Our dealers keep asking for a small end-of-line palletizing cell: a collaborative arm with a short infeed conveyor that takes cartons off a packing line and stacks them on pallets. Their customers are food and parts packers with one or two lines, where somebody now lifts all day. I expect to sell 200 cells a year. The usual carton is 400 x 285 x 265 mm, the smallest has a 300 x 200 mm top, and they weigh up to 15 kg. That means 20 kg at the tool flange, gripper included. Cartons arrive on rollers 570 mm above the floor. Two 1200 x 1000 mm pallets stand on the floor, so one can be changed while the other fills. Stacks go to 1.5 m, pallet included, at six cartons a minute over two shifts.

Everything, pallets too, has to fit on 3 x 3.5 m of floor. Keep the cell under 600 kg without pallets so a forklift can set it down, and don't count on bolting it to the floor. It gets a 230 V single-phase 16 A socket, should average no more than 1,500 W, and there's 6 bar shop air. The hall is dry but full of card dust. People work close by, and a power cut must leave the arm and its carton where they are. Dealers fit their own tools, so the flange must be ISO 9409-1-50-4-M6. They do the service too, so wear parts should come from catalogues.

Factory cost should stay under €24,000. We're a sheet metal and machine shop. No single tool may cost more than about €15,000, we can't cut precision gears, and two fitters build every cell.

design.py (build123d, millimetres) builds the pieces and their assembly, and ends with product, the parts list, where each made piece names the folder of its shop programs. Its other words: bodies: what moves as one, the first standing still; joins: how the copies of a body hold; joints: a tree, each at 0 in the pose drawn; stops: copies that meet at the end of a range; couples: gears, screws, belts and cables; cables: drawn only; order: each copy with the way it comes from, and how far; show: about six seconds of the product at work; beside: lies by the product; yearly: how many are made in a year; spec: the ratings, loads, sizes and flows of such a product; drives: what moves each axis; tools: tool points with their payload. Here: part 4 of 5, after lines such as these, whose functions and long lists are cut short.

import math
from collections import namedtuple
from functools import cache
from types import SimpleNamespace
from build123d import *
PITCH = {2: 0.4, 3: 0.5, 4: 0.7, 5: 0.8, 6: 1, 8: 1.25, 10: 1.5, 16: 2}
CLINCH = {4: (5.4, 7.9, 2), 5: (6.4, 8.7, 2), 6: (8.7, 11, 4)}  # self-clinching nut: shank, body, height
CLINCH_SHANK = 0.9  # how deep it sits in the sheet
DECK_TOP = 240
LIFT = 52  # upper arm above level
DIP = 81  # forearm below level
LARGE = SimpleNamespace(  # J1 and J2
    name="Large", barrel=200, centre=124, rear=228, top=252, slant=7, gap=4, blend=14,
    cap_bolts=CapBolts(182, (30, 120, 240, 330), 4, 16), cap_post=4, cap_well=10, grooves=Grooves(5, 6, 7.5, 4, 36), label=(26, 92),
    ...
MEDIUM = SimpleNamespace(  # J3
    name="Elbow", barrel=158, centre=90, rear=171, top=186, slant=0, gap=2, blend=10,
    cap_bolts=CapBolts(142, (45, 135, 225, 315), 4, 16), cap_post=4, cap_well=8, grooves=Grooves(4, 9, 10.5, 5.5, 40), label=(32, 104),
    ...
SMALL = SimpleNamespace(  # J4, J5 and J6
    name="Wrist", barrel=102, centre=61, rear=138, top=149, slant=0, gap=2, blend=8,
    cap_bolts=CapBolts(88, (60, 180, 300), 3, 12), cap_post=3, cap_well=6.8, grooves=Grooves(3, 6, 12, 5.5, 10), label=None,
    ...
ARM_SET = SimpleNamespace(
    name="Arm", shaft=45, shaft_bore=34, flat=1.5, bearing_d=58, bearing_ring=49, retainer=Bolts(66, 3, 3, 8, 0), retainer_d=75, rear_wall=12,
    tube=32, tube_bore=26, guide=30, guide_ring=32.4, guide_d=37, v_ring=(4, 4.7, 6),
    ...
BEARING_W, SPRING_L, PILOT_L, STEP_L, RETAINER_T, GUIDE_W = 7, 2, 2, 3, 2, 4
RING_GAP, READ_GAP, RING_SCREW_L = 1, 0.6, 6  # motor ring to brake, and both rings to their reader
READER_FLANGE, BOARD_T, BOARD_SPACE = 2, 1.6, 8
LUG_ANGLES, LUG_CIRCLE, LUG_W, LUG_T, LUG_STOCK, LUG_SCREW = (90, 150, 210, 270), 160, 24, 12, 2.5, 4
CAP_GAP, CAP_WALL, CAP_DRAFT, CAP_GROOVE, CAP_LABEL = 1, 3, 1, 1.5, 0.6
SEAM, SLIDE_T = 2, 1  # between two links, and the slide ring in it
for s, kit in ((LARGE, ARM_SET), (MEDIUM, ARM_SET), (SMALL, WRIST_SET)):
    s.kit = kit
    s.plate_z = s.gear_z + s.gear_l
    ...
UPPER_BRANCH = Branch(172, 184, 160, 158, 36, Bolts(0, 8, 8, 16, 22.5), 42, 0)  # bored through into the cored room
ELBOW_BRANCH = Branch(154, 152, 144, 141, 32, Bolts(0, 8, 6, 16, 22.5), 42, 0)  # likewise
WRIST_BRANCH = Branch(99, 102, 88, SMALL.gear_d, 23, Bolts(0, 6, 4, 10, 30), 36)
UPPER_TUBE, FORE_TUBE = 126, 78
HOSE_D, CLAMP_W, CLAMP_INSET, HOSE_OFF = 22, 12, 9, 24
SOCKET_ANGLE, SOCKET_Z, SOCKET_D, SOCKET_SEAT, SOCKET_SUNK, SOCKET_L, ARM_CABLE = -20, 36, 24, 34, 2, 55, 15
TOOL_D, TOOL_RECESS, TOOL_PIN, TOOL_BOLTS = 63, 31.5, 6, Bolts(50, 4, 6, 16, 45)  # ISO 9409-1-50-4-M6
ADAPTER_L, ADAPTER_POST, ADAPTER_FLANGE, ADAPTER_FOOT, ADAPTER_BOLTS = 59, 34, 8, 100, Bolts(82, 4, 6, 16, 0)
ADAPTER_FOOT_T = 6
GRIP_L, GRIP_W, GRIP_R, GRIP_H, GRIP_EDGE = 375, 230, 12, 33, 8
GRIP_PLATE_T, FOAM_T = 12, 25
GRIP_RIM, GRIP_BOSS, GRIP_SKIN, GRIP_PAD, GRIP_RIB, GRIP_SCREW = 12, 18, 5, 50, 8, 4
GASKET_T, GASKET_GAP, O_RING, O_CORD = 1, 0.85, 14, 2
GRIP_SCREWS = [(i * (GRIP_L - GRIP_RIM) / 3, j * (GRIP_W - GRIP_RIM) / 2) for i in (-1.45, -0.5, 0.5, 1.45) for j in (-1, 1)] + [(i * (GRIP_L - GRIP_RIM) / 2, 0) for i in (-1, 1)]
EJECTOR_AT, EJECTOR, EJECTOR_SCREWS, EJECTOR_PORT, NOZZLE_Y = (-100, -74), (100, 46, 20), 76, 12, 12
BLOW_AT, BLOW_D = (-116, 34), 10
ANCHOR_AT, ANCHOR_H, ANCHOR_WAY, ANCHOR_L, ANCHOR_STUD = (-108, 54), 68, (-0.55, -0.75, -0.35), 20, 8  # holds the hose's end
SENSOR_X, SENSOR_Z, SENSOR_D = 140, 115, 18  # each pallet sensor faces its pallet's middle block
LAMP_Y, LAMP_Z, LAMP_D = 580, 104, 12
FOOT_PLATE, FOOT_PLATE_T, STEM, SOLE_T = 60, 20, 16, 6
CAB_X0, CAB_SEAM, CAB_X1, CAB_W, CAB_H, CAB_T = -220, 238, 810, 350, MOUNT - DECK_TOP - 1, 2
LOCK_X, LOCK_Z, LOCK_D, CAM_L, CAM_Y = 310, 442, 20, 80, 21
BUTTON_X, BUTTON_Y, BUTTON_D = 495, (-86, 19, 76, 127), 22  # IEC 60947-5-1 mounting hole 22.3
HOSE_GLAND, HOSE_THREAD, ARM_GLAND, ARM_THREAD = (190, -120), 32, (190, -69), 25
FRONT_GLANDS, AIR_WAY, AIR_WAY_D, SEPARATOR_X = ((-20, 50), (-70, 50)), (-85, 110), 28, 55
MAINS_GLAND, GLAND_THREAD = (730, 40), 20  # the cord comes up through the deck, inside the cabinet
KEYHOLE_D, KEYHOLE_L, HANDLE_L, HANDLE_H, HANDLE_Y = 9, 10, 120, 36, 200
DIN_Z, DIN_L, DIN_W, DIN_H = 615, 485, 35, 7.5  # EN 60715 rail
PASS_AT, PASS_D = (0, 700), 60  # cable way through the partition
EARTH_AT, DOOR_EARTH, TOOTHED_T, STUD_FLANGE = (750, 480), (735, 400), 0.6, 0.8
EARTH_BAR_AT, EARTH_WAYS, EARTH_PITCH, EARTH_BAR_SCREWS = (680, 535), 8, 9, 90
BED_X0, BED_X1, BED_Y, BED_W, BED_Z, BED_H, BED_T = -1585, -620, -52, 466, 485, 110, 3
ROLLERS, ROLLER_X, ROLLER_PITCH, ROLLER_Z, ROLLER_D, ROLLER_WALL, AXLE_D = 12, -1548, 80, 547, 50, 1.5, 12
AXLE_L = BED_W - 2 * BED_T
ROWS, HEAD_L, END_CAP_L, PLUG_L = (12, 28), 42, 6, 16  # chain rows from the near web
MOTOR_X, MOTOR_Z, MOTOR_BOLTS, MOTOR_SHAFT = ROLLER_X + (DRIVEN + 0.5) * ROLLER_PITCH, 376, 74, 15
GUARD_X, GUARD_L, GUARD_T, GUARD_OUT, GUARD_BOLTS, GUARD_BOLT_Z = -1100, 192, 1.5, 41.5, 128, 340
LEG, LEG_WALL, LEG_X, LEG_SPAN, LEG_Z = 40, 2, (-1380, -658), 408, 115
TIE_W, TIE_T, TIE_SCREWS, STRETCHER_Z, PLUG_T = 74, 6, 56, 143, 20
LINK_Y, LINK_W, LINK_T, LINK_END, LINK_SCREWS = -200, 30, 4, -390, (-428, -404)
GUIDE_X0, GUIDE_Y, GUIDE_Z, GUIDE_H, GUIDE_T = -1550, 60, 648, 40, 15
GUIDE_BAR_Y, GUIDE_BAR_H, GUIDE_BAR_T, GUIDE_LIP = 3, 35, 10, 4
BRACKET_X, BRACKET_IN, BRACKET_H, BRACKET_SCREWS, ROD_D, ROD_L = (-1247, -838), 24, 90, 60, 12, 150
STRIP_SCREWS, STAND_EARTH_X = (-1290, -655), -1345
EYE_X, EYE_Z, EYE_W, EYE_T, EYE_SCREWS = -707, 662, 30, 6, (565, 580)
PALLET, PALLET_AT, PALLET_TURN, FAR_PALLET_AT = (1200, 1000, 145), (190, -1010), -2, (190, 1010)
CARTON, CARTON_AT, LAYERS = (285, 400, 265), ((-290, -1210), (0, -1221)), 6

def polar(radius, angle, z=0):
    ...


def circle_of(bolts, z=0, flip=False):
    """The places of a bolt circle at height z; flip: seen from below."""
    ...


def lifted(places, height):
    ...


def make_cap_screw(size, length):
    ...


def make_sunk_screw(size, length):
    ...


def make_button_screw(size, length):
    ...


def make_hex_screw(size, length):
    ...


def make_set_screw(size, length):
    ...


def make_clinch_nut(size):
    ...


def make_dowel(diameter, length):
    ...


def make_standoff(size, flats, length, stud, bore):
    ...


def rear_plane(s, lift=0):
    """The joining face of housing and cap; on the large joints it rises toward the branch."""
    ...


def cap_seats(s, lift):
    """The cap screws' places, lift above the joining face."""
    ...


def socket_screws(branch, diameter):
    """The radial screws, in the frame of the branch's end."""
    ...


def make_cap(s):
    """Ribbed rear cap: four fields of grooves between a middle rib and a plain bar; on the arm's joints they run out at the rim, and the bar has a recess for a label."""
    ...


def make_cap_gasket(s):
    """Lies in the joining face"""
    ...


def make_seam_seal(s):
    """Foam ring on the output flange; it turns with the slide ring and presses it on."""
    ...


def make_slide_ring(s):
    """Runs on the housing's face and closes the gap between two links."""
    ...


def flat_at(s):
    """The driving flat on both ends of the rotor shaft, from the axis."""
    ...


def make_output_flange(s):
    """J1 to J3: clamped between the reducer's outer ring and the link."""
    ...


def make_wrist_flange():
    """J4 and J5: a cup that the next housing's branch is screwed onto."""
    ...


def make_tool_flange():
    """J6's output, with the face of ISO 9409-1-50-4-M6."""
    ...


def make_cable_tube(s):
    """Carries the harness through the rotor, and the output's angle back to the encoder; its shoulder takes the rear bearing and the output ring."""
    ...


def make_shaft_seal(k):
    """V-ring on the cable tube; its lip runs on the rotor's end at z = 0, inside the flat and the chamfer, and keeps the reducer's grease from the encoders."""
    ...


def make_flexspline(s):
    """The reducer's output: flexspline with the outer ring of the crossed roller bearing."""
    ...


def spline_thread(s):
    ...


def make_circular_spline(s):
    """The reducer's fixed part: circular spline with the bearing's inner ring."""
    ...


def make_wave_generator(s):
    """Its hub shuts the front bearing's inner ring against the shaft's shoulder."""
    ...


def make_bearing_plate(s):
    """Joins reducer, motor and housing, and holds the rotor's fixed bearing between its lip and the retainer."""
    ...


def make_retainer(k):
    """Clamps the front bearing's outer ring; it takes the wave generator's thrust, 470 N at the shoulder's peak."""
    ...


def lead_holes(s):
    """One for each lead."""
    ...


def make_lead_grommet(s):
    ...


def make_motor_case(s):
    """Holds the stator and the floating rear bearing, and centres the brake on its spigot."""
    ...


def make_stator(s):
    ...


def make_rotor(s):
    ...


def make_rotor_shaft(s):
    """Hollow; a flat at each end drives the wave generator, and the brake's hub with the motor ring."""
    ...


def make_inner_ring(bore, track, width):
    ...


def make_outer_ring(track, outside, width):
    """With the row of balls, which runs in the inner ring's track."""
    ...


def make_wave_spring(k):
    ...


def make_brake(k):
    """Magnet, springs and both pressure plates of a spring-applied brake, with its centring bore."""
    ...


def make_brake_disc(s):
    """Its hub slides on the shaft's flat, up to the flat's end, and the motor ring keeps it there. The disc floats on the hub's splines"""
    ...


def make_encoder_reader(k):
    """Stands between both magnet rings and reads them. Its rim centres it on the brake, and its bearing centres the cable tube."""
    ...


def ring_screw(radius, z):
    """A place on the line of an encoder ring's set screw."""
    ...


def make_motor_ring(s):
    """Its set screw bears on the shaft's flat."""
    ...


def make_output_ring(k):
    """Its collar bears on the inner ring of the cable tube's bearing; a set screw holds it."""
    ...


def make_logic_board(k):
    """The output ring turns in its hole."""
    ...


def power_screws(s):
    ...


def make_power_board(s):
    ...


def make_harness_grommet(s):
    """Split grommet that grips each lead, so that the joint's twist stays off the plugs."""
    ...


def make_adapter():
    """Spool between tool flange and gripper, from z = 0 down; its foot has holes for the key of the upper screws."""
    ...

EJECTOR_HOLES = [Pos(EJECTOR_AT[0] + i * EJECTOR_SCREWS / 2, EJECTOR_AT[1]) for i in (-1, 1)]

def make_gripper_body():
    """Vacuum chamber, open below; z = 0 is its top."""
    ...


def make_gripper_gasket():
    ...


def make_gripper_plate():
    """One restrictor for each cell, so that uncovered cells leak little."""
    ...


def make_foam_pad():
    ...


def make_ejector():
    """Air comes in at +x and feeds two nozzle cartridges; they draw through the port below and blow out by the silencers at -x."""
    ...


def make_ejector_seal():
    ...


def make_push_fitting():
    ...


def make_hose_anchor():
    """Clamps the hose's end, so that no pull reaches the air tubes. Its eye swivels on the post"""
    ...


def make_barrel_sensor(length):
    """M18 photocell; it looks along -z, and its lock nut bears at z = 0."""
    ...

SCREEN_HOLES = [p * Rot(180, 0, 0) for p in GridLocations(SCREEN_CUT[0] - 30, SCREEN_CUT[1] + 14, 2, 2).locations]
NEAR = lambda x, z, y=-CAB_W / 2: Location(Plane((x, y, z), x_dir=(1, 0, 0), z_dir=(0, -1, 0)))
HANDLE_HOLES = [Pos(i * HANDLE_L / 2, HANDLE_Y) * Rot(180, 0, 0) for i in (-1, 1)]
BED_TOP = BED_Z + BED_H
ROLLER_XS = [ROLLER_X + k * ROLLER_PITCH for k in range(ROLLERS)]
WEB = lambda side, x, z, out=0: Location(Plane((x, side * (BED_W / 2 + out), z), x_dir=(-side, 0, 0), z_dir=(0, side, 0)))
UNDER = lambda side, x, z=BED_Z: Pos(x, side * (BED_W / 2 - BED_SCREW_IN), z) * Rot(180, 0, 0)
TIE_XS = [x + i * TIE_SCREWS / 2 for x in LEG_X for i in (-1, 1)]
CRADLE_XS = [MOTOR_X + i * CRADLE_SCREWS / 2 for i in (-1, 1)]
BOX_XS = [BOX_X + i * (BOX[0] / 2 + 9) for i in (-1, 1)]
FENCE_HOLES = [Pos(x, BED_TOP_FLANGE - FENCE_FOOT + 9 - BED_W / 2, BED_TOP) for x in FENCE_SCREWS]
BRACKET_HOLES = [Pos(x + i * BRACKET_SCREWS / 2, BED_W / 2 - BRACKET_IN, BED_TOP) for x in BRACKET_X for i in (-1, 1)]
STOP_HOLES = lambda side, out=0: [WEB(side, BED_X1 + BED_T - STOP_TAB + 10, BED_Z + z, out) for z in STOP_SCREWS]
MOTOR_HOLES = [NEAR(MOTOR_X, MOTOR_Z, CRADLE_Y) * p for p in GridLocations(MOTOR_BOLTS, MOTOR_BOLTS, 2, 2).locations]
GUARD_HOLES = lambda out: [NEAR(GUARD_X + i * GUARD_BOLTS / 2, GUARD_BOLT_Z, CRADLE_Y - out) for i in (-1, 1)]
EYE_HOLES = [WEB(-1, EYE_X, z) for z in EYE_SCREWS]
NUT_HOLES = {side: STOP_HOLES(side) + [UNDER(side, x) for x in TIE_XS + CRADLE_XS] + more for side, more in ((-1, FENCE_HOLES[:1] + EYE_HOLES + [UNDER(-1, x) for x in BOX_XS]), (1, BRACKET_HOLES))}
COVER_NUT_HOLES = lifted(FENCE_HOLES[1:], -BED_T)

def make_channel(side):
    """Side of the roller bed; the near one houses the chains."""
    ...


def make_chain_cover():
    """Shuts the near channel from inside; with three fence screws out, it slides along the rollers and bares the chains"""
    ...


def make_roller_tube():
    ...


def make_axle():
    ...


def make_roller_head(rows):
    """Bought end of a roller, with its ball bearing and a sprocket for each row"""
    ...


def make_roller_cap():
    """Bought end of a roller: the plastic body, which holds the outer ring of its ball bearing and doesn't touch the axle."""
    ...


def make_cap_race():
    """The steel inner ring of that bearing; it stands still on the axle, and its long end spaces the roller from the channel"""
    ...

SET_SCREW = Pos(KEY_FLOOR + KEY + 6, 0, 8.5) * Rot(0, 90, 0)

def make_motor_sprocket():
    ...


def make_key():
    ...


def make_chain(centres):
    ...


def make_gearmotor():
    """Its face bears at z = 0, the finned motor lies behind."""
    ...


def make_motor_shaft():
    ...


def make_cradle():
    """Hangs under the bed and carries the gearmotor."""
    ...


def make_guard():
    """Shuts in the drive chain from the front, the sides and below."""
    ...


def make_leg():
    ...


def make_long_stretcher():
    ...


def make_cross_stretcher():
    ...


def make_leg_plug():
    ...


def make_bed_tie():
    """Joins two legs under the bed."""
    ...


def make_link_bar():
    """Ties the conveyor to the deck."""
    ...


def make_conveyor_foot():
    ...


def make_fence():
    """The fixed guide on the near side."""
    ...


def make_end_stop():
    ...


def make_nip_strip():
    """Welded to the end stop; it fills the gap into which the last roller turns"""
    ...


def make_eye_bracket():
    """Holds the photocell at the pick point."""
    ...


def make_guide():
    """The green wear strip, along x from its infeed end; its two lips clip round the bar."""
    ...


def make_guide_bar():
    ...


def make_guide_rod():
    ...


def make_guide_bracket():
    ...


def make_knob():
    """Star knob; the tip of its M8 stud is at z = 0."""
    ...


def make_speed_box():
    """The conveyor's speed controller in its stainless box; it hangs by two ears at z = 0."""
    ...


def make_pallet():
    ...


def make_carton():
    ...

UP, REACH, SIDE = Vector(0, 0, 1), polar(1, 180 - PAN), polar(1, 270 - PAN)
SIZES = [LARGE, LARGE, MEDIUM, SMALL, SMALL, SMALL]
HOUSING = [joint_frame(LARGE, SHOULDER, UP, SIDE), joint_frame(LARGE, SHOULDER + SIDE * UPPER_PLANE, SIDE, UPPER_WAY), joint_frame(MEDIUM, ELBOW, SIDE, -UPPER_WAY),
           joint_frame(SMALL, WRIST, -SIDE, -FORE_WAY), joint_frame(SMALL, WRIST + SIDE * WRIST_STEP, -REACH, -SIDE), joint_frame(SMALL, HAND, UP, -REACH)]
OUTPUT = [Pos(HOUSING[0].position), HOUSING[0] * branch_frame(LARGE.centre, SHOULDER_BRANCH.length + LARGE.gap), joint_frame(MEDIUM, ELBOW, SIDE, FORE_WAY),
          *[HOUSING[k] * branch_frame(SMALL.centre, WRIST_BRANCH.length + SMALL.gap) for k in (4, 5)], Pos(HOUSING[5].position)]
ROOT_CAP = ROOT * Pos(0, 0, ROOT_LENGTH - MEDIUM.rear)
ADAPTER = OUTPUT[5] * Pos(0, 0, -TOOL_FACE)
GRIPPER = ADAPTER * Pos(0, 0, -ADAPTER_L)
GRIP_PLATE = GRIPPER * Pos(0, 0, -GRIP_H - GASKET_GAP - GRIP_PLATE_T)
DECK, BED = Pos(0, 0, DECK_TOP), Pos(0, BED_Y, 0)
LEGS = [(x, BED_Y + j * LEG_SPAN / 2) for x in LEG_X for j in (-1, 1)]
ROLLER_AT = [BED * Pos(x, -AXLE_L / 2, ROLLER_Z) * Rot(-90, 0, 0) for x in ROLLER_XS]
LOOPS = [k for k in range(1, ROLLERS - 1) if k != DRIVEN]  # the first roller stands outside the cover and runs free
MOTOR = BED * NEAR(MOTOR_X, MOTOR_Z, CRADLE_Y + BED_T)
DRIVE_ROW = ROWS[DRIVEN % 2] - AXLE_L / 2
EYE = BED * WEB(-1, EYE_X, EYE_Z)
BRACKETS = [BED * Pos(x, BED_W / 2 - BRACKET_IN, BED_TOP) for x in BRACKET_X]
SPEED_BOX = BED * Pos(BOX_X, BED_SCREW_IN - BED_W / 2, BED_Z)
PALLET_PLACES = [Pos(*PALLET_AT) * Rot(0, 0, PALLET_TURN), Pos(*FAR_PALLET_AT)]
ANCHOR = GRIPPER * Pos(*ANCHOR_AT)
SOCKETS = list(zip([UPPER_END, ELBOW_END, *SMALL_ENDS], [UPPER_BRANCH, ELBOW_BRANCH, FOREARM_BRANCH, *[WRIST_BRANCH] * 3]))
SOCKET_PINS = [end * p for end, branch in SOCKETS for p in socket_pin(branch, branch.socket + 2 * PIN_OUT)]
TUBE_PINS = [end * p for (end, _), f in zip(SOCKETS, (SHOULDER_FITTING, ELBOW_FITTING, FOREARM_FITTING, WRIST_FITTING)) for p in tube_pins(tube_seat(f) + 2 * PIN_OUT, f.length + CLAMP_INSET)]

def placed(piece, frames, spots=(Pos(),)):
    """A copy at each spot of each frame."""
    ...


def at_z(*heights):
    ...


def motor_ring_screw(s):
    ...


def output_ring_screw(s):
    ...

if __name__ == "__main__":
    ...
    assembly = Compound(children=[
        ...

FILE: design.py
        *placed(make_cap(MEDIUM), [HOUSING[2], ROOT_CAP]),  # Elbow cap
        *placed(make_cap_gasket(MEDIUM), [HOUSING[2], ROOT_CAP], [Location(rear_plane(MEDIUM))]),  # Elbow cap gasket
        *placed(make_cap_screw(MEDIUM.cap_bolts.size, MEDIUM.cap_bolts.length), [HOUSING[2], ROOT_CAP], cap_seats(MEDIUM, CAP_GAP + MEDIUM.cap_post)),  # Elbow cap screw
        *placed(make_seam_seal(MEDIUM), OUTPUT[2:3], at_z(-SEAM)),  # Elbow seam seal
        *placed(make_slide_ring(MEDIUM), OUTPUT[2:3], at_z(-SLIDE_T)),  # Elbow slide ring
        *placed(make_output_flange(MEDIUM), OUTPUT[2:3]),  # Elbow output flange
        *placed(make_dowel(MEDIUM.dowel, 14), OUTPUT[2:3], [Pos(-MEDIUM.out.circle / 2, 0, -MEDIUM.gap - 8)]),  # Elbow output dowel
        *placed(make_cable_tube(MEDIUM), OUTPUT[2:3]),  # Elbow cable tube
        *placed(make_shaft_seal(MEDIUM.kit), OUTPUT[2:3], at_z(MEDIUM.wave_z)),  # Elbow shaft seal
        *placed(make_flexspline(MEDIUM), OUTPUT[2:3]),  # Elbow flexspline
        *placed(make_cap_screw(MEDIUM.out.size, MEDIUM.out.length), OUTPUT[2:3], circle_of(MEDIUM.out, MEDIUM.gear_z + MEDIUM.ring_l)),  # Elbow output screw
        *placed(make_inner_ring(MEDIUM.kit.guide, MEDIUM.kit.guide_ring, GUIDE_W), OUTPUT[2:3], at_z(MEDIUM.guide_z)),  # Elbow tube inner ring
        *placed(make_outer_ring(MEDIUM.kit.guide_ring, MEDIUM.kit.guide_d, GUIDE_W), HOUSING[2:3], at_z(MEDIUM.guide_z)),  # Elbow tube outer ring
        *placed(make_output_ring(MEDIUM.kit), OUTPUT[2:3], at_z(MEDIUM.guide_z + GUIDE_W)),  # Elbow output ring
        *placed(make_set_screw(MEDIUM.kit.ring_screw, RING_SCREW_L), OUTPUT[2:3], [output_ring_screw(MEDIUM)]),  # Elbow output ring screw
        *placed(make_circular_spline(MEDIUM), HOUSING[2:3]),  # Elbow circular spline
        *placed(make_wave_generator(MEDIUM), HOUSING[2:3]),  # Elbow wave generator
        *placed(make_bearing_plate(MEDIUM), HOUSING[2:3]),  # Elbow bearing plate
        *placed(make_retainer(MEDIUM.kit), HOUSING[2:3], at_z(MEDIUM.front_z + BEARING_W)),  # Elbow retainer
        *placed(make_sunk_screw(MEDIUM.kit.retainer.size, MEDIUM.kit.retainer.length), HOUSING[2:3], circle_of(MEDIUM.kit.retainer, MEDIUM.front_z + BEARING_W + RETAINER_T)),  # Elbow retainer screw
        *placed(make_motor_case(MEDIUM), HOUSING[2:3]),  # Elbow motor case
        *placed(make_lead_grommet(MEDIUM), HOUSING[2:3], [p * Rot(180, 0, 0) for p in lead_holes(MEDIUM)]),  # Elbow lead grommet
        *placed(make_stator(MEDIUM), HOUSING[2:3]),  # Elbow stator
        *placed(make_rotor(MEDIUM), HOUSING[2:3]),  # Elbow rotor
        *placed(make_rotor_shaft(MEDIUM), HOUSING[2:3]),  # Elbow rotor shaft
        *placed(make_dowel(MEDIUM.dowel, 14), HOUSING[2:3], [Pos(polar(MEDIUM.mount.circle / 2, MEDIUM.dowel_angle, MEDIUM.web_z - 8))]),  # Elbow plate dowel
        *placed(make_cap_screw(MEDIUM.spline.size, MEDIUM.spline.length), HOUSING[2:3], circle_of(MEDIUM.spline, MEDIUM.case_z + MEDIUM.case_flange)),  # Elbow spline screw
        *placed(make_cap_screw(MEDIUM.mount.size, MEDIUM.mount.length), HOUSING[2:3], circle_of(MEDIUM.mount, MEDIUM.web_z + MEDIUM.web)),  # Elbow mount screw
        *placed(make_inner_ring(MEDIUM.kit.shaft, MEDIUM.kit.bearing_ring, BEARING_W), HOUSING[2:3], at_z(MEDIUM.front_z, MEDIUM.wall_z)),  # Elbow inner ring
        *placed(make_outer_ring(MEDIUM.kit.bearing_ring, MEDIUM.kit.bearing_d, BEARING_W), HOUSING[2:3], at_z(MEDIUM.front_z, MEDIUM.wall_z)),  # Elbow outer ring
        *placed(make_wave_spring(MEDIUM.kit), HOUSING[2:3], at_z(MEDIUM.wall_z + BEARING_W)),  # Elbow wave spring
        *placed(make_brake(MEDIUM.kit), HOUSING[2:3], at_z(MEDIUM.brake_z)),  # Elbow brake
        *placed(make_brake_disc(MEDIUM), HOUSING[2:3], at_z(MEDIUM.brake_z)),  # Elbow brake disc
        *placed(make_cap_screw(MEDIUM.kit.brake_bolts.size, MEDIUM.kit.brake_bolts.length), HOUSING[2:3], circle_of(MEDIUM.kit.brake_bolts, MEDIUM.reader_z - MEDIUM.kit.brake_bolts.size - 1)),  # Elbow brake screw
        *placed(make_encoder_reader(MEDIUM.kit), HOUSING[2:3], at_z(MEDIUM.reader_z)),  # Elbow encoder reader
        *placed(make_motor_ring(MEDIUM), HOUSING[2:3], at_z(MEDIUM.ring_z)),  # Elbow motor ring
        *placed(make_set_screw(MEDIUM.kit.ring_screw, RING_SCREW_L), HOUSING[2:3], [motor_ring_screw(MEDIUM)]),  # Elbow motor ring screw
        *placed(make_standoff(3, 4.75, MEDIUM.kit.post_l, 8, 6), HOUSING[2:3], circle_of(MEDIUM.kit.posts, MEDIUM.reader_z + READER_FLANGE)),  # Elbow lower standoff
        *placed(make_logic_board(MEDIUM.kit), HOUSING[2:3], at_z(MEDIUM.logic_z)),  # Elbow logic board
        *placed(make_standoff(3, 4.75, BOARD_SPACE, 6, 6), HOUSING[2:3], circle_of(MEDIUM.kit.posts, MEDIUM.logic_z + BOARD_T)),  # Elbow upper standoff
        *placed(make_power_board(MEDIUM), HOUSING[2:3], at_z(MEDIUM.power_z)),  # Elbow power board
        *placed(make_button_screw(3, 6), HOUSING[2:3], circle_of(MEDIUM.kit.posts, MEDIUM.power_z + BOARD_T)),  # Elbow board screw
        *placed(make_harness_grommet(MEDIUM), HOUSING[2:3], at_z(MEDIUM.power_z)),  # Elbow grommet
        *placed(make_cap(SMALL), HOUSING[3:]),  # Wrist cap
        *placed(make_cap_gasket(SMALL), HOUSING[3:], [Location(rear_plane(SMALL))]),  # Wrist cap gasket
        *placed(make_cap_screw(SMALL.cap_bolts.size, SMALL.cap_bolts.length), HOUSING[3:], cap_seats(SMALL, CAP_GAP + SMALL.cap_post)),  # Wrist cap screw
        *placed(make_seam_seal(SMALL), OUTPUT[3:], at_z(-SEAM)),  # Wrist seam seal
        *placed(make_slide_ring(SMALL), OUTPUT[3:], at_z(-SLIDE_T)),  # Wrist slide ring
        *placed(make_wrist_flange(), OUTPUT[3:5]),  # Wrist output flange
        OUTPUT[5] * make_tool_flange(),  # Tool flange-1
        *placed(make_cable_tube(SMALL), OUTPUT[3:]),  # Wrist cable tube
        *placed(make_shaft_seal(SMALL.kit), OUTPUT[3:], at_z(SMALL.wave_z)),  # Wrist shaft seal
        *placed(make_flexspline(SMALL), OUTPUT[3:]),  # Wrist flexspline
        *placed(make_cap_screw(SMALL.out.size, SMALL.out.length), OUTPUT[3:], circle_of(SMALL.out, SMALL.gear_z + SMALL.ring_l)),  # Wrist output screw
        *placed(make_inner_ring(SMALL.kit.guide, SMALL.kit.guide_ring, GUIDE_W), OUTPUT[3:], at_z(SMALL.guide_z)),  # Wrist tube inner ring
        *placed(make_outer_ring(SMALL.kit.guide_ring, SMALL.kit.guide_d, GUIDE_W), HOUSING[3:], at_z(SMALL.guide_z)),  # Wrist tube outer ring
        *placed(make_output_ring(SMALL.kit), OUTPUT[3:], at_z(SMALL.guide_z + GUIDE_W)),  # Wrist output ring
        *placed(make_set_screw(SMALL.kit.ring_screw, RING_SCREW_L), OUTPUT[3:], [output_ring_screw(SMALL)]),  # Wrist output ring screw
        *placed(make_circular_spline(SMALL), HOUSING[3:]),  # Wrist circular spline
        *placed(make_wave_generator(SMALL), HOUSING[3:]),  # Wrist wave generator
        *placed(make_bearing_plate(SMALL), HOUSING[3:]),  # Wrist bearing plate
        *placed(make_retainer(SMALL.kit), HOUSING[3:], at_z(SMALL.front_z + BEARING_W)),  # Wrist retainer
        *placed(make_sunk_screw(SMALL.kit.retainer.size, SMALL.kit.retainer.length), HOUSING[3:], circle_of(SMALL.kit.retainer, SMALL.front_z + BEARING_W + RETAINER_T)),  # Wrist retainer screw
        *placed(make_motor_case(SMALL), HOUSING[3:]),  # Wrist motor case
        *placed(make_lead_grommet(SMALL), HOUSING[3:], [p * Rot(180, 0, 0) for p in lead_holes(SMALL)]),  # Wrist lead grommet
        *placed(make_stator(SMALL), HOUSING[3:]),  # Wrist stator
        *placed(make_rotor(SMALL), HOUSING[3:]),  # Wrist rotor
        *placed(make_rotor_shaft(SMALL), HOUSING[3:]),  # Wrist rotor shaft
        *placed(make_dowel(SMALL.dowel, 14), HOUSING[3:], [Pos(polar(SMALL.mount.circle / 2, SMALL.dowel_angle, SMALL.web_z - 8))]),  # Wrist plate dowel
        *placed(make_cap_screw(SMALL.spline.size, SMALL.spline.length), HOUSING[3:], circle_of(SMALL.spline, SMALL.case_z + SMALL.case_flange)),  # Wrist spline screw
        *placed(make_cap_screw(SMALL.mount.size, SMALL.mount.length), HOUSING[3:], circle_of(SMALL.mount, SMALL.web_z + SMALL.web)),  # Wrist mount screw
        *placed(make_inner_ring(SMALL.kit.shaft, SMALL.kit.bearing_ring, BEARING_W), HOUSING[3:], at_z(SMALL.front_z, SMALL.wall_z)),  # Wrist inner ring
        *placed(make_outer_ring(SMALL.kit.bearing_ring, SMALL.kit.bearing_d, BEARING_W), HOUSING[3:], at_z(SMALL.front_z, SMALL.wall_z)),  # Wrist outer ring
        *placed(make_wave_spring(SMALL.kit), HOUSING[3:], at_z(SMALL.wall_z + BEARING_W)),  # Wrist wave spring
        *placed(make_brake(SMALL.kit), HOUSING[3:], at_z(SMALL.brake_z)),  # Wrist brake
        *placed(make_brake_disc(SMALL), HOUSING[3:], at_z(SMALL.brake_z)),  # Wrist brake disc
        *placed(make_cap_screw(SMALL.kit.brake_bolts.size, SMALL.kit.brake_bolts.length), HOUSING[3:], circle_of(SMALL.kit.brake_bolts, SMALL.reader_z - SMALL.kit.brake_bolts.size - 1)),  # Wrist brake screw
        *placed(make_encoder_reader(SMALL.kit), HOUSING[3:], at_z(SMALL.reader_z)),  # Wrist encoder reader
        *placed(make_motor_ring(SMALL), HOUSING[3:], at_z(SMALL.ring_z)),  # Wrist motor ring
        *placed(make_set_screw(SMALL.kit.ring_screw, RING_SCREW_L), HOUSING[3:], [motor_ring_screw(SMALL)]),  # Wrist motor ring screw
        *placed(make_standoff(3, 4.75, SMALL.kit.post_l, 8, 6), HOUSING[3:], circle_of(SMALL.kit.posts, SMALL.reader_z + READER_FLANGE)),  # Wrist lower standoff
        *placed(make_logic_board(SMALL.kit), HOUSING[3:], at_z(SMALL.logic_z)),  # Wrist logic board
        *placed(make_standoff(3, 4.75, BOARD_SPACE, 6, 6), HOUSING[3:], circle_of(SMALL.kit.posts, SMALL.logic_z + BOARD_T)),  # Wrist upper standoff
        *placed(make_power_board(SMALL), HOUSING[3:], at_z(SMALL.power_z)),  # Wrist power board
        *placed(make_button_screw(3, 6), HOUSING[3:], circle_of(SMALL.kit.posts, SMALL.power_z + BOARD_T)),  # Wrist board screw
        *placed(make_harness_grommet(SMALL), HOUSING[3:], at_z(SMALL.power_z)),  # Wrist grommet
        ADAPTER * make_adapter(),  # Adapter-1
        ADAPTER * Pos(TOOL_BOLTS.circle / 2, 0, -7) * make_dowel(TOOL_PIN, 14),  # Tool dowel-1
        *placed(make_cap_screw(6, 16), [ADAPTER], circle_of(TOOL_BOLTS, -ADAPTER_FLANGE, flip=True) + circle_of(ADAPTER_BOLTS, ADAPTER_FOOT_T - ADAPTER_L)),  # Adapter screw
        GRIPPER * make_gripper_body(),  # Gripper body-1
        GRIPPER * Pos(0, 0, -GRIP_H - GASKET_T) * make_gripper_gasket(),  # Gripper gasket-1
        GRIP_PLATE * make_gripper_plate(),  # Gripper plate-1
        *placed(make_sunk_screw(GRIP_SCREW, 20), [GRIP_PLATE], [Pos(x, y, 0.2) * Rot(180, 0, 0) for x, y in GRIP_SCREWS]),  # Gripper screw
        GRIP_PLATE * Pos(0, 0, -FOAM_T) * make_foam_pad(),  # Foam pad-1
        GRIPPER * Pos(*EJECTOR_AT) * make_ejector(),  # Ejector-1
        GRIPPER * Pos(*EJECTOR_AT, 0.4 * O_CORD) * make_ejector_seal(),  # Ejector seal-1
        *placed(make_cap_screw(4, 25), [GRIPPER], lifted(EJECTOR_HOLES, EJECTOR[2] - 4)),  # Ejector screw
        GRIPPER * Pos(*BLOW_AT) * make_push_fitting(),  # Blow fitting-1
        ANCHOR * make_hose_anchor(),  # Hose anchor-1
        *placed(make_leg(), [Pos(*p, LEG_Z + PLUG_T) for p in LEGS]),  # Leg
        *placed(make_leg_plug(), [Pos(*p, LEG_Z) for p in LEGS]),  # Leg plug
        *placed(make_long_stretcher(), [Pos(x + LEG / 2, y, STRETCHER_Z) * Rot(0, 90, 0) for x, y in LEGS[:2]]),  # Long stretcher
        *placed(make_cross_stretcher(), [Pos(x, LEGS[0][1] + LEG / 2, z) * Rot(-90, 0, 0) for x, z in ((LEG_X[0], STRETCHER_Z), (LEG_X[1], STRETCHER_Z), (LEG_X[1], DECK_TOP + LINK_T + LEG / 2))]),  # Cross stretcher
        *placed(make_bed_tie(), [BED], [Pos(x, 0, BED_Z) for x in LEG_X]),  # Bed tie
        DECK * Pos(0, LINK_Y) * make_link_bar(),  # Link bar-1
        *placed(make_hex_screw(6, 10), [DECK], [Pos(x, LINK_Y, LINK_T) for x in LINK_SCREWS]),  # Link screw
        *placed(make_conveyor_foot(), [Pos(*p) for p in LEGS]),  # Conveyor foot
        BED * make_channel(-1),  # Near channel-1
        BED * make_channel(1),  # Far channel-1
        *placed(make_cap_screw(6, 16), [BED], [UNDER(side, x, BED_Z - TIE_T) for x in TIE_XS for side in (-1, 1)]),  # Tie screw
        *placed(make_axle(), ROLLER_AT),  # Axle
        *placed(make_roller_tube(), ROLLER_AT, at_z(HEAD_L)),  # Roller tube
        ROLLER_AT[0] * make_roller_head(()),  # Idler head-1
        *placed(make_roller_head(ROWS), ROLLER_AT[1:]),  # Sprocket head
        BED * make_chain_cover(),  # Chain cover-1
        *placed(make_clinch_nut(6), [BED], [p * Rot(180, 0, 0) for p in lifted(NUT_HOLES[-1] + NUT_HOLES[1] + GUARD_HOLES(0), -BED_T) + lifted(COVER_NUT_HOLES, -GUARD_T)]),  # Bed nut
        *placed(make_roller_cap(), ROLLER_AT, at_z(AXLE_L - END_CAP_L)),  # Roller cap
        *placed(make_cap_race(), ROLLER_AT, at_z(AXLE_L - END_CAP_L)),  # Roller cap inner ring
        *placed(make_hex_screw(8, 16), [BED], [WEB(side, x, ROLLER_Z) for side in (-1, 1) for x in ROLLER_XS]),  # Axle screw
        *placed(make_chain([(0, 0), (ROLLER_PITCH, 0)]), [ROLLER_AT[k] * Pos(0, 0, ROWS[k % 2]) for k in LOOPS]),  # Roller chain
        BED * NEAR(MOTOR_X, MOTOR_Z, DRIVE_ROW) * make_chain([(0, 0), (ROLLER_PITCH / 2, ROLLER_Z - MOTOR_Z), (-ROLLER_PITCH / 2, ROLLER_Z - MOTOR_Z)]),  # Drive chain-1
        BED * make_cradle(),  # Cradle-1
        MOTOR * make_gearmotor(),  # Gearmotor-1
        MOTOR * make_motor_shaft(),  # Gearmotor shaft-1
        BED * NEAR(MOTOR_X, MOTOR_Z, DRIVE_ROW) * make_motor_sprocket(),  # Motor sprocket-1
        BED * NEAR(MOTOR_X, MOTOR_Z, DRIVE_ROW) * SET_SCREW * make_set_screw(4, 6),  # Set screw-1
        MOTOR * make_key(),  # Motor key-1
        *placed(make_hex_screw(6, 16), [BED], MOTOR_HOLES),  # Motor screw
        *placed(make_cap_screw(6, 10), [BED], [UNDER(side, x, BED_Z - BED_T) for side in (-1, 1) for x in CRADLE_XS] + [UNDER(-1, x, BED_Z - BED_T) for x in BOX_XS]),  # Hanger screw
        *placed(make_standoff(6, 10, GUARD_OUT - GUARD_T, 8, 14), [BED], GUARD_HOLES(0)),  # Guard spacer
        BED * make_guard(),  # Chain guard-1
        *placed(make_hex_screw(6, 12), [BED], GUARD_HOLES(GUARD_OUT)),  # Guard screw
        SPEED_BOX * make_speed_box(),  # Speed controller-1
        BED * make_fence(),  # Fence-1
        BED * make_end_stop(),  # End stop-1
        BED * make_nip_strip(),  # Nip strip-1
        *placed(make_hex_screw(6, 10), [BED], lifted(FENCE_HOLES, CAB_T)),  # Fence screw
        *placed(make_button_screw(6, 10), [BED], STOP_HOLES(-1, BED_T) + STOP_HOLES(1, BED_T)),  # Stop screw
        EYE * make_eye_bracket(),  # Eye bracket-1
        EYE * Pos(0, 0, EYE_T) * make_barrel_sensor(30),  # Pick sensor-1
        *placed(make_button_screw(6, 12), [BED], lifted(EYE_HOLES, EYE_T)),  # Eye screw
        *placed(make_guide_bracket(), BRACKETS),  # Guide bracket
        *placed(make_cap_screw(6, 16), [BED], lifted(BRACKET_HOLES, 6)),  # Bracket screw
        *placed(make_knob(), BRACKETS, at_z(GUIDE_Z - BED_TOP + ROD_D / 2)),  # Knob
        *placed(make_guide_rod(), [Pos(x, GUIDE_Y + GUIDE_BAR_Y + GUIDE_BAR_T, GUIDE_Z) * Rot(-90, 0, 0) for x in BRACKET_X]),  # Guide rod
        Pos(GUIDE_X0, GUIDE_Y, GUIDE_Z) * make_guide(),  # Side guide-1
        Pos(GUIDE_X0, GUIDE_Y + GUIDE_BAR_Y, GUIDE_Z) * make_guide_bar(),  # Guide bar-1
        *placed(make_sunk_screw(6, 20), [NEAR(x, GUIDE_Z, GUIDE_Y + GUIDE_BAR_Y + 0.3) for x in BRACKET_X]),  # Guide screw
        *placed(make_sunk_screw(4, 10), [NEAR(x, GUIDE_Z, GUIDE_Y + 0.2) for x in STRIP_SCREWS]),  # Strip screw
        *placed(make_pallet(), PALLET_PLACES),  # Pallet
        *placed(make_carton(), [Pos(*p, PALLET[2]) * Rot(0, 0, PALLET_TURN) for p in CARTON_AT]),  # Carton
    ])


# ================================================================ the product
WHITE, GREY, CAP_GREY, BLACK, STAINLESS = "#eeeff1 paint", "#a9abab paint", "#8a8f9c plastic", "#141516 paint", "stainless steel"
ALU, CAST, STEEL, SHEET, V2A, NBR = "aluminium 6061-T6", "aluminium A356", "mild steel S235", "steel DC01", "stainless steel 304", "rubber NBR"
FOAM = "foam"  # closed-cell EPDM
pieces, bodies, joins, joints, couples, drives, cables = {}, {"base": []}, [], [], [], [], []


def made(material, finish, *names, folder=None):
    for name in names:
        pieces[name] = {"folder": folder or name.lower().replace(" ", "_"), "material": material, "finish": finish}


def bought(name, sold_as, finish=None, grams=None, material=None, threads=(), **more):
    given = {"finish": finish, "grams": grams, "material": material, "threads": list(threads)}
    pieces[name] = {"bought": sold_as, **{k: v for k, v in given.items() if v}, **more}


def thread(male, size, place, length, pitch=None):
    """A thread that runs down from a place."""
    return {"male": male, "d": size, "pitch": pitch or PITCH[size], "from": list(place.position), "to": list((place * Pos(0, 0, -length)).position)}


def copies(name, count, first=1):
    return [f"{name}-{k}" for k in range(first, first + count)]


def axis_of(frame):
    return Plane(frame).z_dir


def put(what, way, travel=60):
    return {"put": [what] if isinstance(what, str) else what, "from": list(Vector(way)), "travel": travel}


def along(what, *moves):
    return {"put": [what] if isinstance(what, str) else what, "path": [list(move) for move in moves]}


def group(name, steps, way, travel):
    return [{"group": name, "steps": steps}, put("@" + name, way, travel)]


def first(what):
    return {"put": [what] if isinstance(what, str) else what}


def opened(*names):
    """Soft rings and band clips, stretched or bent open to go on."""
    return {"put": list(names), "in_place": "opened"}


def join(how, one, *others):
    joins.extend([one, other, how] for other in others)


X, Y = Vector(1, 0, 0), Vector(0, 1, 0)
# Cut edges of sheet are broken 0.2 to 0.3: deck and hatch are chamfered, and the flats of bent pieces are brushed by hand on both faces before the brake. Sawn tube ends are deburred by hand.
made(STEEL, BLACK, "Socket beam", "Near beam", "Far beam", "Cross beam", "Beam end", "Deck", "Column pad", "Rail", "Rail end", "Nut bar", "Foot plate", "Column base", "Column tube", "Column head", "Gusset")
made(SHEET, GREY, "Cover wrap", "Near cover side", "Far cover side", "Cabinet wrap", "Door frame", "Cabinet back", "Backplate", "Door", "Partition", "Door stop", "Hatch")
made(STEEL, WHITE, "Arm plate")
made(CAST, WHITE, "Shoulder housing", "Upper arm housing", "Elbow housing", "Forearm housing", "Wrist housing")
made(ALU, WHITE, "Foot", "Shoulder fitting", "Elbow fitting", "Forearm fitting", "Wrist fitting", "Upper arm tube", "Forearm tube")
made(ALU, "aluminium", "Large output flange", "Elbow output flange", "Wrist output flange", "Tool flange", "Adapter", "Gripper plate")
made(ALU, "aluminium", "Large heat plate", folder="heat_plate")
made("silicone", "#c9a0a0 rubber", "Large thermal pad", folder="thermal_pad")
made(ALU, "#232426 anodised", "Gripper body")
made(NBR, "black rubber", "Gripper gasket")
made(FOAM, "#101010 foam", "Foam pad")
made(V2A, STAINLESS, "Leg", "Leg plug", "Long stretcher", "Cross stretcher", "Bed tie", "Link bar", "Near channel", "Far channel", "Axle", "Roller tube", "Cradle", "Chain guard", "Chain cover", "Fence", "End stop", "Nip strip", "Eye bracket", "Guide rod", "Guide bar")
for name, size in {"Rail screw": "ISO7380 M10x20", "Lock nut": "ISO4035 M16", "Column screw": "ISO4762 M16x45", "Cabinet screw": "ISO7380 M5x8", "Hatch screw": "ISO7380 M4x8", "Earth nut": "ISO4032 M5", "Hinge screw": "ISO10642 M4x10", "Cam screw": "ISO7380 M5x10",
                   "Air unit screw": "ISO4762 M4x8", "Fan screw": "ISO4762 M4x30", "Backplate screw": "ISO7380 M5x8", "Arm screw": "ISO4762 M16x50", "Foot screw": "ISO10642 M10x50", "Tool dowel": "ISO2338 6x14",
                   "Adapter screw": "ISO4762 M6x16", "Gripper screw": "ISO10642 M4x20", "Ejector seal": "ORING 14x2", "Forearm radial screw": "ISO10642 M5x12", "Ejector screw": "ISO4762 M4x25", "Link screw": "ISO4017 M6x10", "Tie screw": "ISO4762 M6x16", "Axle screw": "ISO4017 M8x16",
                   "Motor screw": "ISO4017 M6x16", "Hanger screw": "ISO4762 M6x10", "Guard screw": "ISO4017 M6x12", "Fence screw": "ISO4017 M6x10", "Stop screw": "ISO7380 M6x10", "Eye screw": "ISO7380 M6x12", "Bracket screw": "ISO4762 M6x16",
                   "Guide screw": "ISO10642 M6x20", "Set screw": "ISO4026 M4x6", "Screen screw": "ISO7380 M3x6", "Clinch nut": "CLINCH M4", "Backplate nut": "CLINCH M5",
                   "Column dowel": "ISO2338 10x40", "Foot dowel": "ISO2338 10x55", "Arm plate dowel": "ISO2338 10x40", "Tube pin": "ISO2338 5x10", "Socket pin": "ISO2338 5x10", "Handle screw": "ISO7380 M5x10", "Strip screw": "ISO10642 M4x10",
                   "Large logic screw": "ISO7380 M3x6", "Large lug screw": "ISO4762 M4x16"}.items():
    bought(name, size, "zinc steel" if name in ("Rail screw", "Cabinet screw", "Arm screw", "Adapter screw") else None)
PLASTIC, RUBBER = "black plastic", "black rubber"
BASE_FOOT = "levelling foot M16 x 100, 80 steel pad with a bonded non-slip sole"
bought("Base foot", BASE_FOOT, "zinc steel", 660, STEEL, [thread(True, STEM, Pos(0, 0, 130), 90)])
bought("Foot sole", BASE_FOOT, "#b5642c rubber", material=NBR)
bought("Conveyor foot", "levelling foot M16 x 130, 96 polyamide pad", "#2a2a2a plastic", 380, V2A, [thread(True, STEM, Pos(0, 0, 160), 98)])
bought("Pallet sensor", "photocell M18 24 V, background suppression, 300 mm", "nickel", 45, "brass C360", [thread(True, SENSOR_D, Pos(), 14, 1)])
bought("Pick sensor", "photocell M18 24 V, background suppression, 300 mm, long barrel", "nickel", 60, "brass C360", [thread(True, SENSOR_D, Pos(), 14, 1)])
bought("Pallet lamp", "indicator lamp M12 24 V 0.5 W green", "#8ff0d0 plastic", 10, "PC", [thread(True, LAMP_D, Pos(), 20, 1)])
for name, size in (("Deck grommet", 30), ("Partition grommet", PASS_D), ("Air grommet", AIR_WAY_D)):
    bought(name, f"rubber grommet {size}", RUBBER, material="rubber")
bought("Frame leaf", "cabinet hinge 56 x 46", "chrome", 45, "zinc")
bought("Door leaf", "cabinet hinge 56 x 46", "chrome", 35, "zinc")

bought("Lock body", "quarter-turn cabinet lock with detent", "chrome", 90, "zinc", [thread(True, LOCK_D, Pos(), CAM_Y - 0.2, 1.5)])
bought("Lock handle", "quarter-turn cabinet lock with detent", "chrome", 50, "zinc", [thread(False, 5, Pos(0, 0, -CAM_Y - 2.8) * Rot(180, 0, 0), 13)])
bought("Lock cam", "lock cam 80 x 3", "zinc steel", 30, STEEL)
bought("Gland", "cable gland M20 with strain relief", PLASTIC, 12, "PA6", [thread(True, GLAND_THREAD, Pos(), 8, 1.5)])
bought("Gland nut", "lock nut M20 x 1.5", "nickel", 8, "brass C360", [thread(False, 20, Pos(0, 0, 5), 5, 1.5)])
bought("Hose gland", "conduit gland M32 for a 22 conduit, with strain relief", PLASTIC, 25, "PA6", [thread(True, HOSE_THREAD, Pos(), 8, 1.5)])
bought("Hose gland nut", "lock nut M32 x 1.5", "nickel", 16, "brass C360", [thread(False, HOSE_THREAD, Pos(0, 0, 5), 5, 1.5)])
bought("Arm gland", "cable gland M25 with strain relief", PLASTIC, 18, "PA6", [thread(True, ARM_THREAD, Pos(), 8, 1.5)])
bought("Arm gland nut", "lock nut M25 x 1.5", "nickel", 11, "brass C360", [thread(False, ARM_THREAD, Pos(0, 0, 5), 5, 1.5)])
bought("Hatch handle", "bow handle 120, 10 round, M5", PLASTIC, 36, ALU, [thread(False, 5, Pos(0, -HANDLE_Y) * p, 10) for p in HANDLE_HOLES])
bought("Door pad", "self-adhesive EPDM foam strip 16 x 3", "#101010 foam", material=FOAM)
bought("Touch screen", "touch screen 12 inch 24 V 15 W", "#2b2d30 plastic", 1500, "aluminium A380", [thread(False, 3, p, 5) for p in SCREEN_HOLES])
bought("Button", "push button 22 mm 24 V", "#2f6a4f plastic", 40, "PA6", [thread(True, BUTTON_D, Pos(), 12, 1.5)])
bought("Halt button", "low emergency stop button 22 mm, latching, two channels 24 V", "#c0281e plastic", 50, "PA6", [thread(True, BUTTON_D, Pos(), 12, 1.5)])
bought("Release switch", "spring-return key switch 22 mm, two channels 24 V", PLASTIC, 50, "PA6", [thread(True, BUTTON_D, Pos(), 12, 1.5)])
bought("Stop button", "emergency stop button 22 mm, latching, two channels 24 V", "#c0281e plastic", 70, "PA6", [thread(True, BUTTON_D, Pos(), 12, 1.5)])
bought("Button nut", "ring nut M22 x 1.5", PLASTIC, 3, "PA6", [thread(False, BUTTON_D, Pos(0, 0, 5), 5, 1.5)])
bought("Isolator knob", "padlockable rotary knob 22 mm", "#e8d02a plastic", 50, "PA6", [thread(True, BUTTON_D, Pos(), 12, 1.5)])
bought("Isolator switch", "main switch 230 V 25 A, two poles", PLASTIC, 130, "PA6", [thread(False, BUTTON_D, Pos(), 12, 1.5)])
bought("Filter regulator", "filter-regulator G1/4 with gauge, shut-off and mist separator, 6 bar", "#c9c8b8 paint", 560, "aluminium A380")
bought("Air valve", "twin solenoid valve 24 V 3 W: suction normally open, blow-off normally closed", "#3a3d48 paint", 220, "aluminium A380")
bought("Fan", "filter fan 120, 24 V 4 W, blowing in through a filter mat behind its clip-off grille", "#b9bab6 plastic", 260, "ABS")
bought("Robot controller", "robot controller 24 V 60 W with two-channel safety monitor, CAN master and 48 V bus output with 45 A fuse", "#30343a paint", 14000, SHEET)
bought("Drive supply", "power supply 230 V to 48 V 42 A, 2000 W, with fuse", "aluminium", 2000, "aluminium 5052-H32")
bought("DIN rail", f"DIN rail 35 x 7.5 x {DIN_L}", "zinc steel", 165, SHEET)
for name, sold_as, grams in (("Breaker", "circuit breaker 230 V C16, two poles", 220), ("Control supply", "power supply 230 V to 24 V 5 A with fuse", 420), ("PLC", "PLC 24 V, 16 inputs, 16 outputs", 450),
                             ("Safety relay", "safety relay 24 V, two channels, with monitored reset, instant contacts and contacts delayed by 1 s", 200), ("Contactor", "contactor 48 V 63 A, two poles and mirror contact, coil 24 V", 480),
                             ("Conveyor contactor", "contactor 230 V 20 A, two poles and mirror contact, coil 24 V", 130), ("Brake shunt", "braking shunt regulator 48 V 300 W", 520),
                             ("Fuse terminal", "double fuse terminal 48 V, 1 A and 2 A", 40), ("Terminal block", "terminal block 10 ways 230 V 32 A", 120)):
    bought(name, sold_as + ", with rail clip", "#c8c8c4 plastic", grams, "PA6 V0")
bought("Toothed washer", "toothed lock washer DIN 6798 M5", "zinc steel", None, "spring steel")
bought("Earth bar", f"brass earth bar, {EARTH_WAYS} ways", "brass", None, "brass C360")
bought("Earth stud", "weld stud M5 x 10", STAINLESS, 2, V2A, [thread(True, 5, Pos(0, 0, 10), 10 - STUD_FLANGE)])
bought("Earth lug", "earth ring terminal M5", "tin", 2, "copper")
bought("Base socket", "round connector M24, 48 V 60 A, earth and five signal pins, keyed, with sealing ring", PLASTIC, 140, "zinc", [thread(True, SOCKET_D, Pos(), 16, 1.5)])
for name, tube in (("Upper", UPPER_TUBE), ("Forearm", FORE_TUBE)):
    bought(f"{name} clamp band", f"worm-drive hose clip {tube}, band 12 x 0.8", STAINLESS, None, V2A, flexible=True)
    bought(f"{name} hose holder", f"conduit holder {HOSE_D} with saddle for a {tube} tube", PLASTIC, 12, "PA6")
bought("Ejector", "twin multistage vacuum ejector, 400 Nl/min free, 200 at 0.3 bar, 0.75 bar at most, on 210 Nl/min of air, with vacuum switch 24 V", "#2c2d30 plastic", 230, "acetal (POM)")
bought("Blow fitting", "push-in fitting 8 mm, M10 x 1, with sealing ring", "nickel", 18, "brass C360", [thread(True, BLOW_D, Pos(), 8, 1)])
bought("Hose anchor", f"swivelling conduit clamp {HOSE_D} on an M8 post", PLASTIC, 25, "PA6-GF30", [thread(True, ANCHOR_STUD, Pos(), 10)])
bought("Sprocket head", "roller head 50 with ball bearing and two 05B sprockets, 16 teeth", "zinc steel", 260, "steel C45")
bought("Idler head", "roller head 50 with ball bearing", "zinc steel", 220, "steel C45")
bought("Motor key", "parallel key ISO 773 5 x 5 x 16", "steel", None, "steel C45")
bought("Roller cap", "roller end cap 50 with ball bearing", "#202020 plastic", 35, "PA6")
bought("Roller cap inner ring", pieces["Roller cap"]["bought"], "steel", 10, "bearing steel 100Cr6")
bought("Roller chain", "roller chain 05B, 36 links", "blackened steel", 55, "steel C45")
bought("Drive chain", "roller chain 05B, 70 links", "blackened steel", 105, "steel C45")
bought("Motor sprocket", "sprocket 05B, 16 teeth, 15 bore with keyway", "blackened steel", 110, "steel C45", [thread(False, 4, SET_SCREW * Pos(0, 0, 1.3), 7)])
GEARMOTOR = "geared motor 230 V 120 W, 15:1, 95 rpm, with thermal cut-out"
bought("Gearmotor", GEARMOTOR, "#3c4246 paint", 4800, "aluminium A380", [thread(False, 6, p, 14) for p in GridLocations(MOTOR_BOLTS, MOTOR_BOLTS, 2, 2).locations])
bought("Gearmotor shaft", GEARMOTOR, "steel", 80, "steel C45")
bought("Bed nut", "self-clinching nut M6 for stainless sheet, hardened stainless", STAINLESS, None, "stainless steel 420",
       [thread(False, 6, Pos(0, 0, CLINCH[6][2]), CLINCH[6][2] + CLINCH_SHANK)])
bought("Guard spacer", "hexagon spacer M6 x 40", STAINLESS, 24, V2A, [thread(True, 6, Pos(), 8), thread(False, 6, Pos(0, 0, GUARD_OUT - GUARD_T), 14)])
bought("Speed controller", "motor speed controller 230 V 200 W in a stainless box", STAINLESS, 2200, V2A)
bought("Side guide", "clip-on wear strip 40 x 15 for a 35 x 10 bar", "#58b56c plastic", None, "HDPE")
bought("Guide bracket", "guide rail bracket for 12 mm rod", "#2a2626 plastic", 120, "PA6-GF30", [thread(False, 8, Pos(0, 0, BRACKET_H), BRACKET_H + BED_TOP - GUIDE_Z - ROD_D / 2)])
bought("Knob", "star knob 48 with M8 stud", "#2a2626 plastic", 45, "PA6", [thread(True, 8, Pos(0, 0, 37), 37)])
bought("Pallet", "plastic pallet 1200 x 1000", "#55544f plastic", 16000, "HDPE", prop=True)
bought("Carton", "packed carton 285 x 400 x 265", "#c4a56e paint", 10000, "card", prop=True)

# Reducer, its ratio and the masses of its parts; motor and the masses of its parts; rated and peak N m at the joint, with 75% through the reducer.
UNITS = {"Large": ("size 45", 120, (2300, 2500, 900), "115 x 50, 48 V 1500 W, 0.15 Nm/A, 8.5 Nm, 16 Nm peak, two leads a phase", (1700, 650), 750, 1050),
         "Elbow": ("size 32", 120, (900, 950, 350), "85 x 26, 48 V 750 W, 0.15 Nm/A, 3.1 Nm, 7 Nm peak", (520, 190), 275, 450),
         "Wrist": ("size 20", 100, (260, 280, 100), "52 x 26, 48 V 300 W, 0.08 Nm/A, 0.8 Nm, 2 Nm peak", (190, 70), 60, 110)}
BRAKES = {"Large": "12 W, 12 Nm", "Elbow": "8 W, 4 Nm", "Wrist": "6 W, 1.2 Nm"}  # 1440, 480 and 120 Nm at the joint
for s, branch in ((LARGE, UPPER_BRANCH), (MEDIUM, ELBOW_BRANCH), (SMALL, WRIST_BRANCH)):
    n, k, big = s.name, s.kit, s.kit is ARM_SET
    gear, ratio, gear_grams, motor, motor_grams, _, _ = UNITS[n]
    made("PC-ABS V0", CAP_GREY, f"{n} cap")
    made(NBR, "#38393b rubber", f"{n} band")
    made(FOAM, "#38393b foam", f"{n} cap gasket", f"{n} seam seal")
    made(ALU, "aluminium", f"{n} cable tube", f"{n} bearing plate", f"{n} motor case")
    made("acetal (POM)", "#38393b plastic", f"{n} slide ring")
    made("steel C45", "steel", f"{n} rotor shaft")
    made(V2A, STAINLESS, f"{n} retainer", folder=f"{k.name.lower()}_retainer")
    made("FR4", "green", f"{n} logic board", folder=f"{k.name.lower()}_logic_board")
    made("FR4", "green", f"{n} power board")
    reducer = f"strain wave reducer {gear}, {ratio}:1, hat type with crossed roller bearing, lip seal and O-rings"
    bought(f"{n} flexspline", reducer, "steel", gear_grams[0], "alloy steel 42CrMo4")
    bought(f"{n} circular spline", reducer, "blackened steel", gear_grams[1], "alloy steel 42CrMo4", [thread(False, s.spline.size, p, spline_thread(s)) for p in circle_of(s.spline, s.plate_z)])
    bought(f"{n} wave generator", reducer, "steel", gear_grams[2], "alloy steel 42CrMo4")
    bought(f"{n} stator", f"frameless motor {motor}", "copper", motor_grams[0], "electrical steel M270-35A")
    bought(f"{n} rotor", f"frameless motor {motor}", "nickel", motor_grams[1], STEEL)
    for part in ("inner", "outer"):
        bought(f"{n} {part} ring", f"ball bearing {6809 if big else 6805}-2RS, {k.shaft} x {k.bearing_d} x {BEARING_W}", "steel", None, "bearing steel 100Cr6")
        bought(f"{n} tube {part} ring", f"ball bearing {6706 if big else 6702}-2RS, {k.guide} x {k.guide_d} x {GUIDE_W}", "steel", None, "bearing steel 100Cr6")
    bought(f"{n} shaft seal", f"V-ring seal VA-{k.tube}", RUBBER, material=NBR)
    bought(f"{n} wave spring", f"wave spring for a {k.bearing_d} bearing, free height 3.2", "blackened steel", 3 if big else 1, "spring steel")
    brake = f"spring-applied disc brake 24 V {BRAKES[n]}"
    bought(f"{n} brake", brake, "zinc steel", 760 if big else 230, STEEL, [thread(False, 3, p, 8) for p in circle_of(k.posts, k.brake_l)])
    bought(f"{n} brake disc", brake, "blackened steel", 110 if big else 20, STEEL)
    encoder = f"dual absolute ring encoder {k.shaft} / {k.guide}, 5 V, 19 bit, with battery-free turn counter"
    bought(f"{n} encoder reader", encoder, PLASTIC, 45 if big else 15, "PBT-GF30")
    bought(f"{n} motor ring", encoder, "nickel", 55 if big else 16, STEEL, [thread(False, k.ring_screw, ring_screw(k.dome_d / 2 - 4, k.ring_l / 2), k.dome_d / 2 - 4 - flat_at(s))])
    bought(f"{n} output ring", encoder, "nickel", 28 if big else 11, STEEL, [thread(False, k.ring_screw, ring_screw(k.ring_d / 2, READ_GAP + k.ring_l / 2), (k.ring_d - k.guide) / 2)])
    for part in ("motor", "output"):
        bought(f"{n} {part} ring screw", f"ISO4026 M{k.ring_screw}x{RING_SCREW_L}")
    for part, length, stud in (("lower", k.post_l, 8), ("upper", BOARD_SPACE, 6))[:1 if s is LARGE else 2]:
        bought(f"{n} {part} standoff", f"brass hexagon spacer M3 x {length}", "brass", None, "brass C360", [thread(True, 3, Pos(), stud), thread(False, 3, Pos(0, 0, length), 6)])
    bought(f"{n} grommet", f"split rubber grommet {s.in_tube.hole} for three leads", RUBBER, material="rubber")
    bought(f"{n} lead grommet", f"rubber grommet {s.lead_d + 2}", RUBBER, material="rubber")
    bought(f"{n} retainer screw", f"ISO10642 M{k.retainer.size}x{k.retainer.length}")
    for part, b in (("output", s.out), ("spline", s.spline), ("mount", s.mount), ("brake", k.brake_bolts)):
        bought(f"{n} {part} screw", f"ISO4762 M{b.size}x{b.length}")
    bought(f"{n} cap screw", f"ISO4762 M{s.cap_bolts.size}x{s.cap_bolts.length}", STAINLESS)
    bought(f"{n} board screw", "ISO7380 M3x6")
    bought(f"{n} radial screw", f"ISO10642 M{branch.screws.size}x{branch.screws.length}")
    for part in ("plate", "output")[:1 + big]:
        bought(f"{n} {part} dowel", f"ISO2338 {s.dowel}x14")

# ---------------------------------------------------------------- the six joints
# Every screw of the arm and the conveyor drive is set with thread locker; "glue" is retaining compound, on a flat where it carries a joint's torque.
AXES = ["J1 base", "J2 shoulder", "J3 elbow", "J4 wrist 1", "J5 wrist 2", "J6 tool"]
LINKS = ["base", "shoulder", "upper arm", "forearm", "wrist 1", "wrist 2", "tool"]
HOUSING_LINK = [LINKS[k + (k < 2)] for k in range(6)]
OUTPUT_LINK = [LINKS[k + (k >= 2)] for k in range(6)]
BEND_ANGLE = LIFT + DIP
# The ranges are the bare arm's. In the cell the program keeps the arm off cabinet, conveyor and gripper
# It also keeps J1 within 175 degrees, J4 from -105 to 65, J5 within 15 and J6 within 90. Both pallets ask J4 from 61 (smallest carton at the inner edge) to -79 (sixth layer).
# Of the 615 of hose between the last holder and the anchor, the way round the wrist then takes 590 at most: it is never taut, and its bow stays above the foam's face.
RANGES = [(-360, 360), (-85 - LIFT, 265 - LIFT), (BEND_ANGLE - 175, BEND_ANGLE + 175), (-360, 360), (-360, 360), (-360, 360)]
SPEEDS = [120, 120, 120, 120, 265, 265]
AXIS_WAYS = [UP, -SIDE, -SIDE, -SIDE, REACH, UP]
HOUSINGS = ["Shoulder housing-1", "Upper arm housing-1", "Elbow housing-1", *copies("Wrist housing", 3)]
bodies.update({link: [] for link in LINKS[1:]})


def of(k, part, count=1):
    """The copies of a part in joint k."""
    return copies(f"{SIZES[k].name} {part}", count, 1 + count * (k - SIZES.index(SIZES[k])))


def one_of(k, part):
    return "Tool flange-1" if (k, part) == (5, "output flange") else of(k, part)[0]


def drive_steps(k):
    """Reducer, motor, brake and encoder go onto the link that holds the output flange."""
    s, z, p = SIZES[k], axis_of(HOUSING[k]), lambda part: one_of(k, part)
    inner, outer = of(k, "inner ring", 2), of(k, "outer ring", 2)
    flange = [first(p("output flange")), put(p("cable tube"), z, 30), opened(p("shaft seal"), p("seam seal")), put(p("slide ring"), z, s.top)]
    rotor = [first(p("rotor shaft")), put(p("rotor"), z, 120), put([inner[1], outer[1]], z, 60)]
    case = [first(p("motor case")), put(p("wave spring"), -z, 110), put(p("stator"), -z, 100), opened(*of(k, "lead grommet", s.leads))]
    motor = [first(p("bearing plate")), put([inner[0], outer[0]], z, 20), put(p("retainer"), z, 20), put(of(k, "retainer screw", 3), z, 20), put(p("plate dowel"), z, 30),
             *group(f"J{k + 1} rotor", rotor, z, 60), put(p("wave generator"), -z, 40), *group(f"J{k + 1} case", case, z, 150)]
    reader = [first(p("encoder reader")), put([p("tube inner ring"), p("tube outer ring")], z, 10)]
    start = flange if s is SMALL else [put(p("output dowel"), z, 30), *group(f"J{k + 1} flange", flange, z, 40)]
    return [*start, put([p("flexspline"), p("circular spline")], z, s.top), put(of(k, "output screw", s.out.count), z, 90),
            *group(f"J{k + 1} motor", motor, z, s.top), put(of(k, "spline screw", s.spline.count), z, 60), put([p("brake"), p("brake disc")], z, 60), put(of(k, "brake screw", 3), z, 60),
            put(p("motor ring"), z, 30), put(p("motor ring screw"), axis_of(HOUSING[k] * motor_ring_screw(s)), 50), *group(f"J{k + 1} reader", reader, z, 30),
            put(p("output ring"), z, 20), put(p("output ring screw"), axis_of(OUTPUT[k] * output_ring_screw(s)), 50), put(of(k, "lower standoff", 3), z, 30)]


def rear_steps(k):
    """With the housing on, boards and cap go in from behind."""
    s, z, p = SIZES[k], axis_of(HOUSING[k]), lambda part: one_of(k, part)
    power = [put(p("power board"), z), put(of(k, "board screw", len(power_screws(s))), z), put(p("grommet"), z)]
    if s is LARGE:
        power = [put(of(k, "logic screw", 3), z), *group(f"J{k + 1} bridge", [first(p("heat plate")), put(p("thermal pad"), z), *power], z, 60), put(of(k, "lug screw", len(LUG_ANGLES)), z)]
    else:
        power = [put(of(k, "upper standoff", 3), z), *power]
    return [put(of(k, "mount screw", s.mount.count), z, s.top - s.web_z), put(p("logic board"), z), *power, put(p("cap gasket"), z, 40), put(p("cap"), z, 40), put(of(k, "cap screw", len(s.cap_bolts.angles)), z)]


def socket_steps(k, screws, band):
    """The clocking pin and the radial screws, then the band is stretched over them."""
    end, branch = SOCKETS[k]
    return [put(f"Socket pin-{k + 1}", axis_of(SOCKET_PINS[k]), 25), *[put(screw, axis_of(end * p), 25) for screw, p in zip(screws, socket_screws(branch, branch.d))], opened(band)]


def tube_steps(k, tube, fittings, way):
    """Both fittings are bonded into the tube, and pinned while the epoxy is wet."""
    pins = [put(f"Tube pin-{n + 1}", axis_of(TUBE_PINS[n]), 25) for n in range(4 * k, 4 * k + 4)]
    return group(tube.lower(), [first(f"{tube}-1"), put(f"{fittings[0]}-1", -way), put(f"{fittings[1]}-1", way), *pins], way, 60)
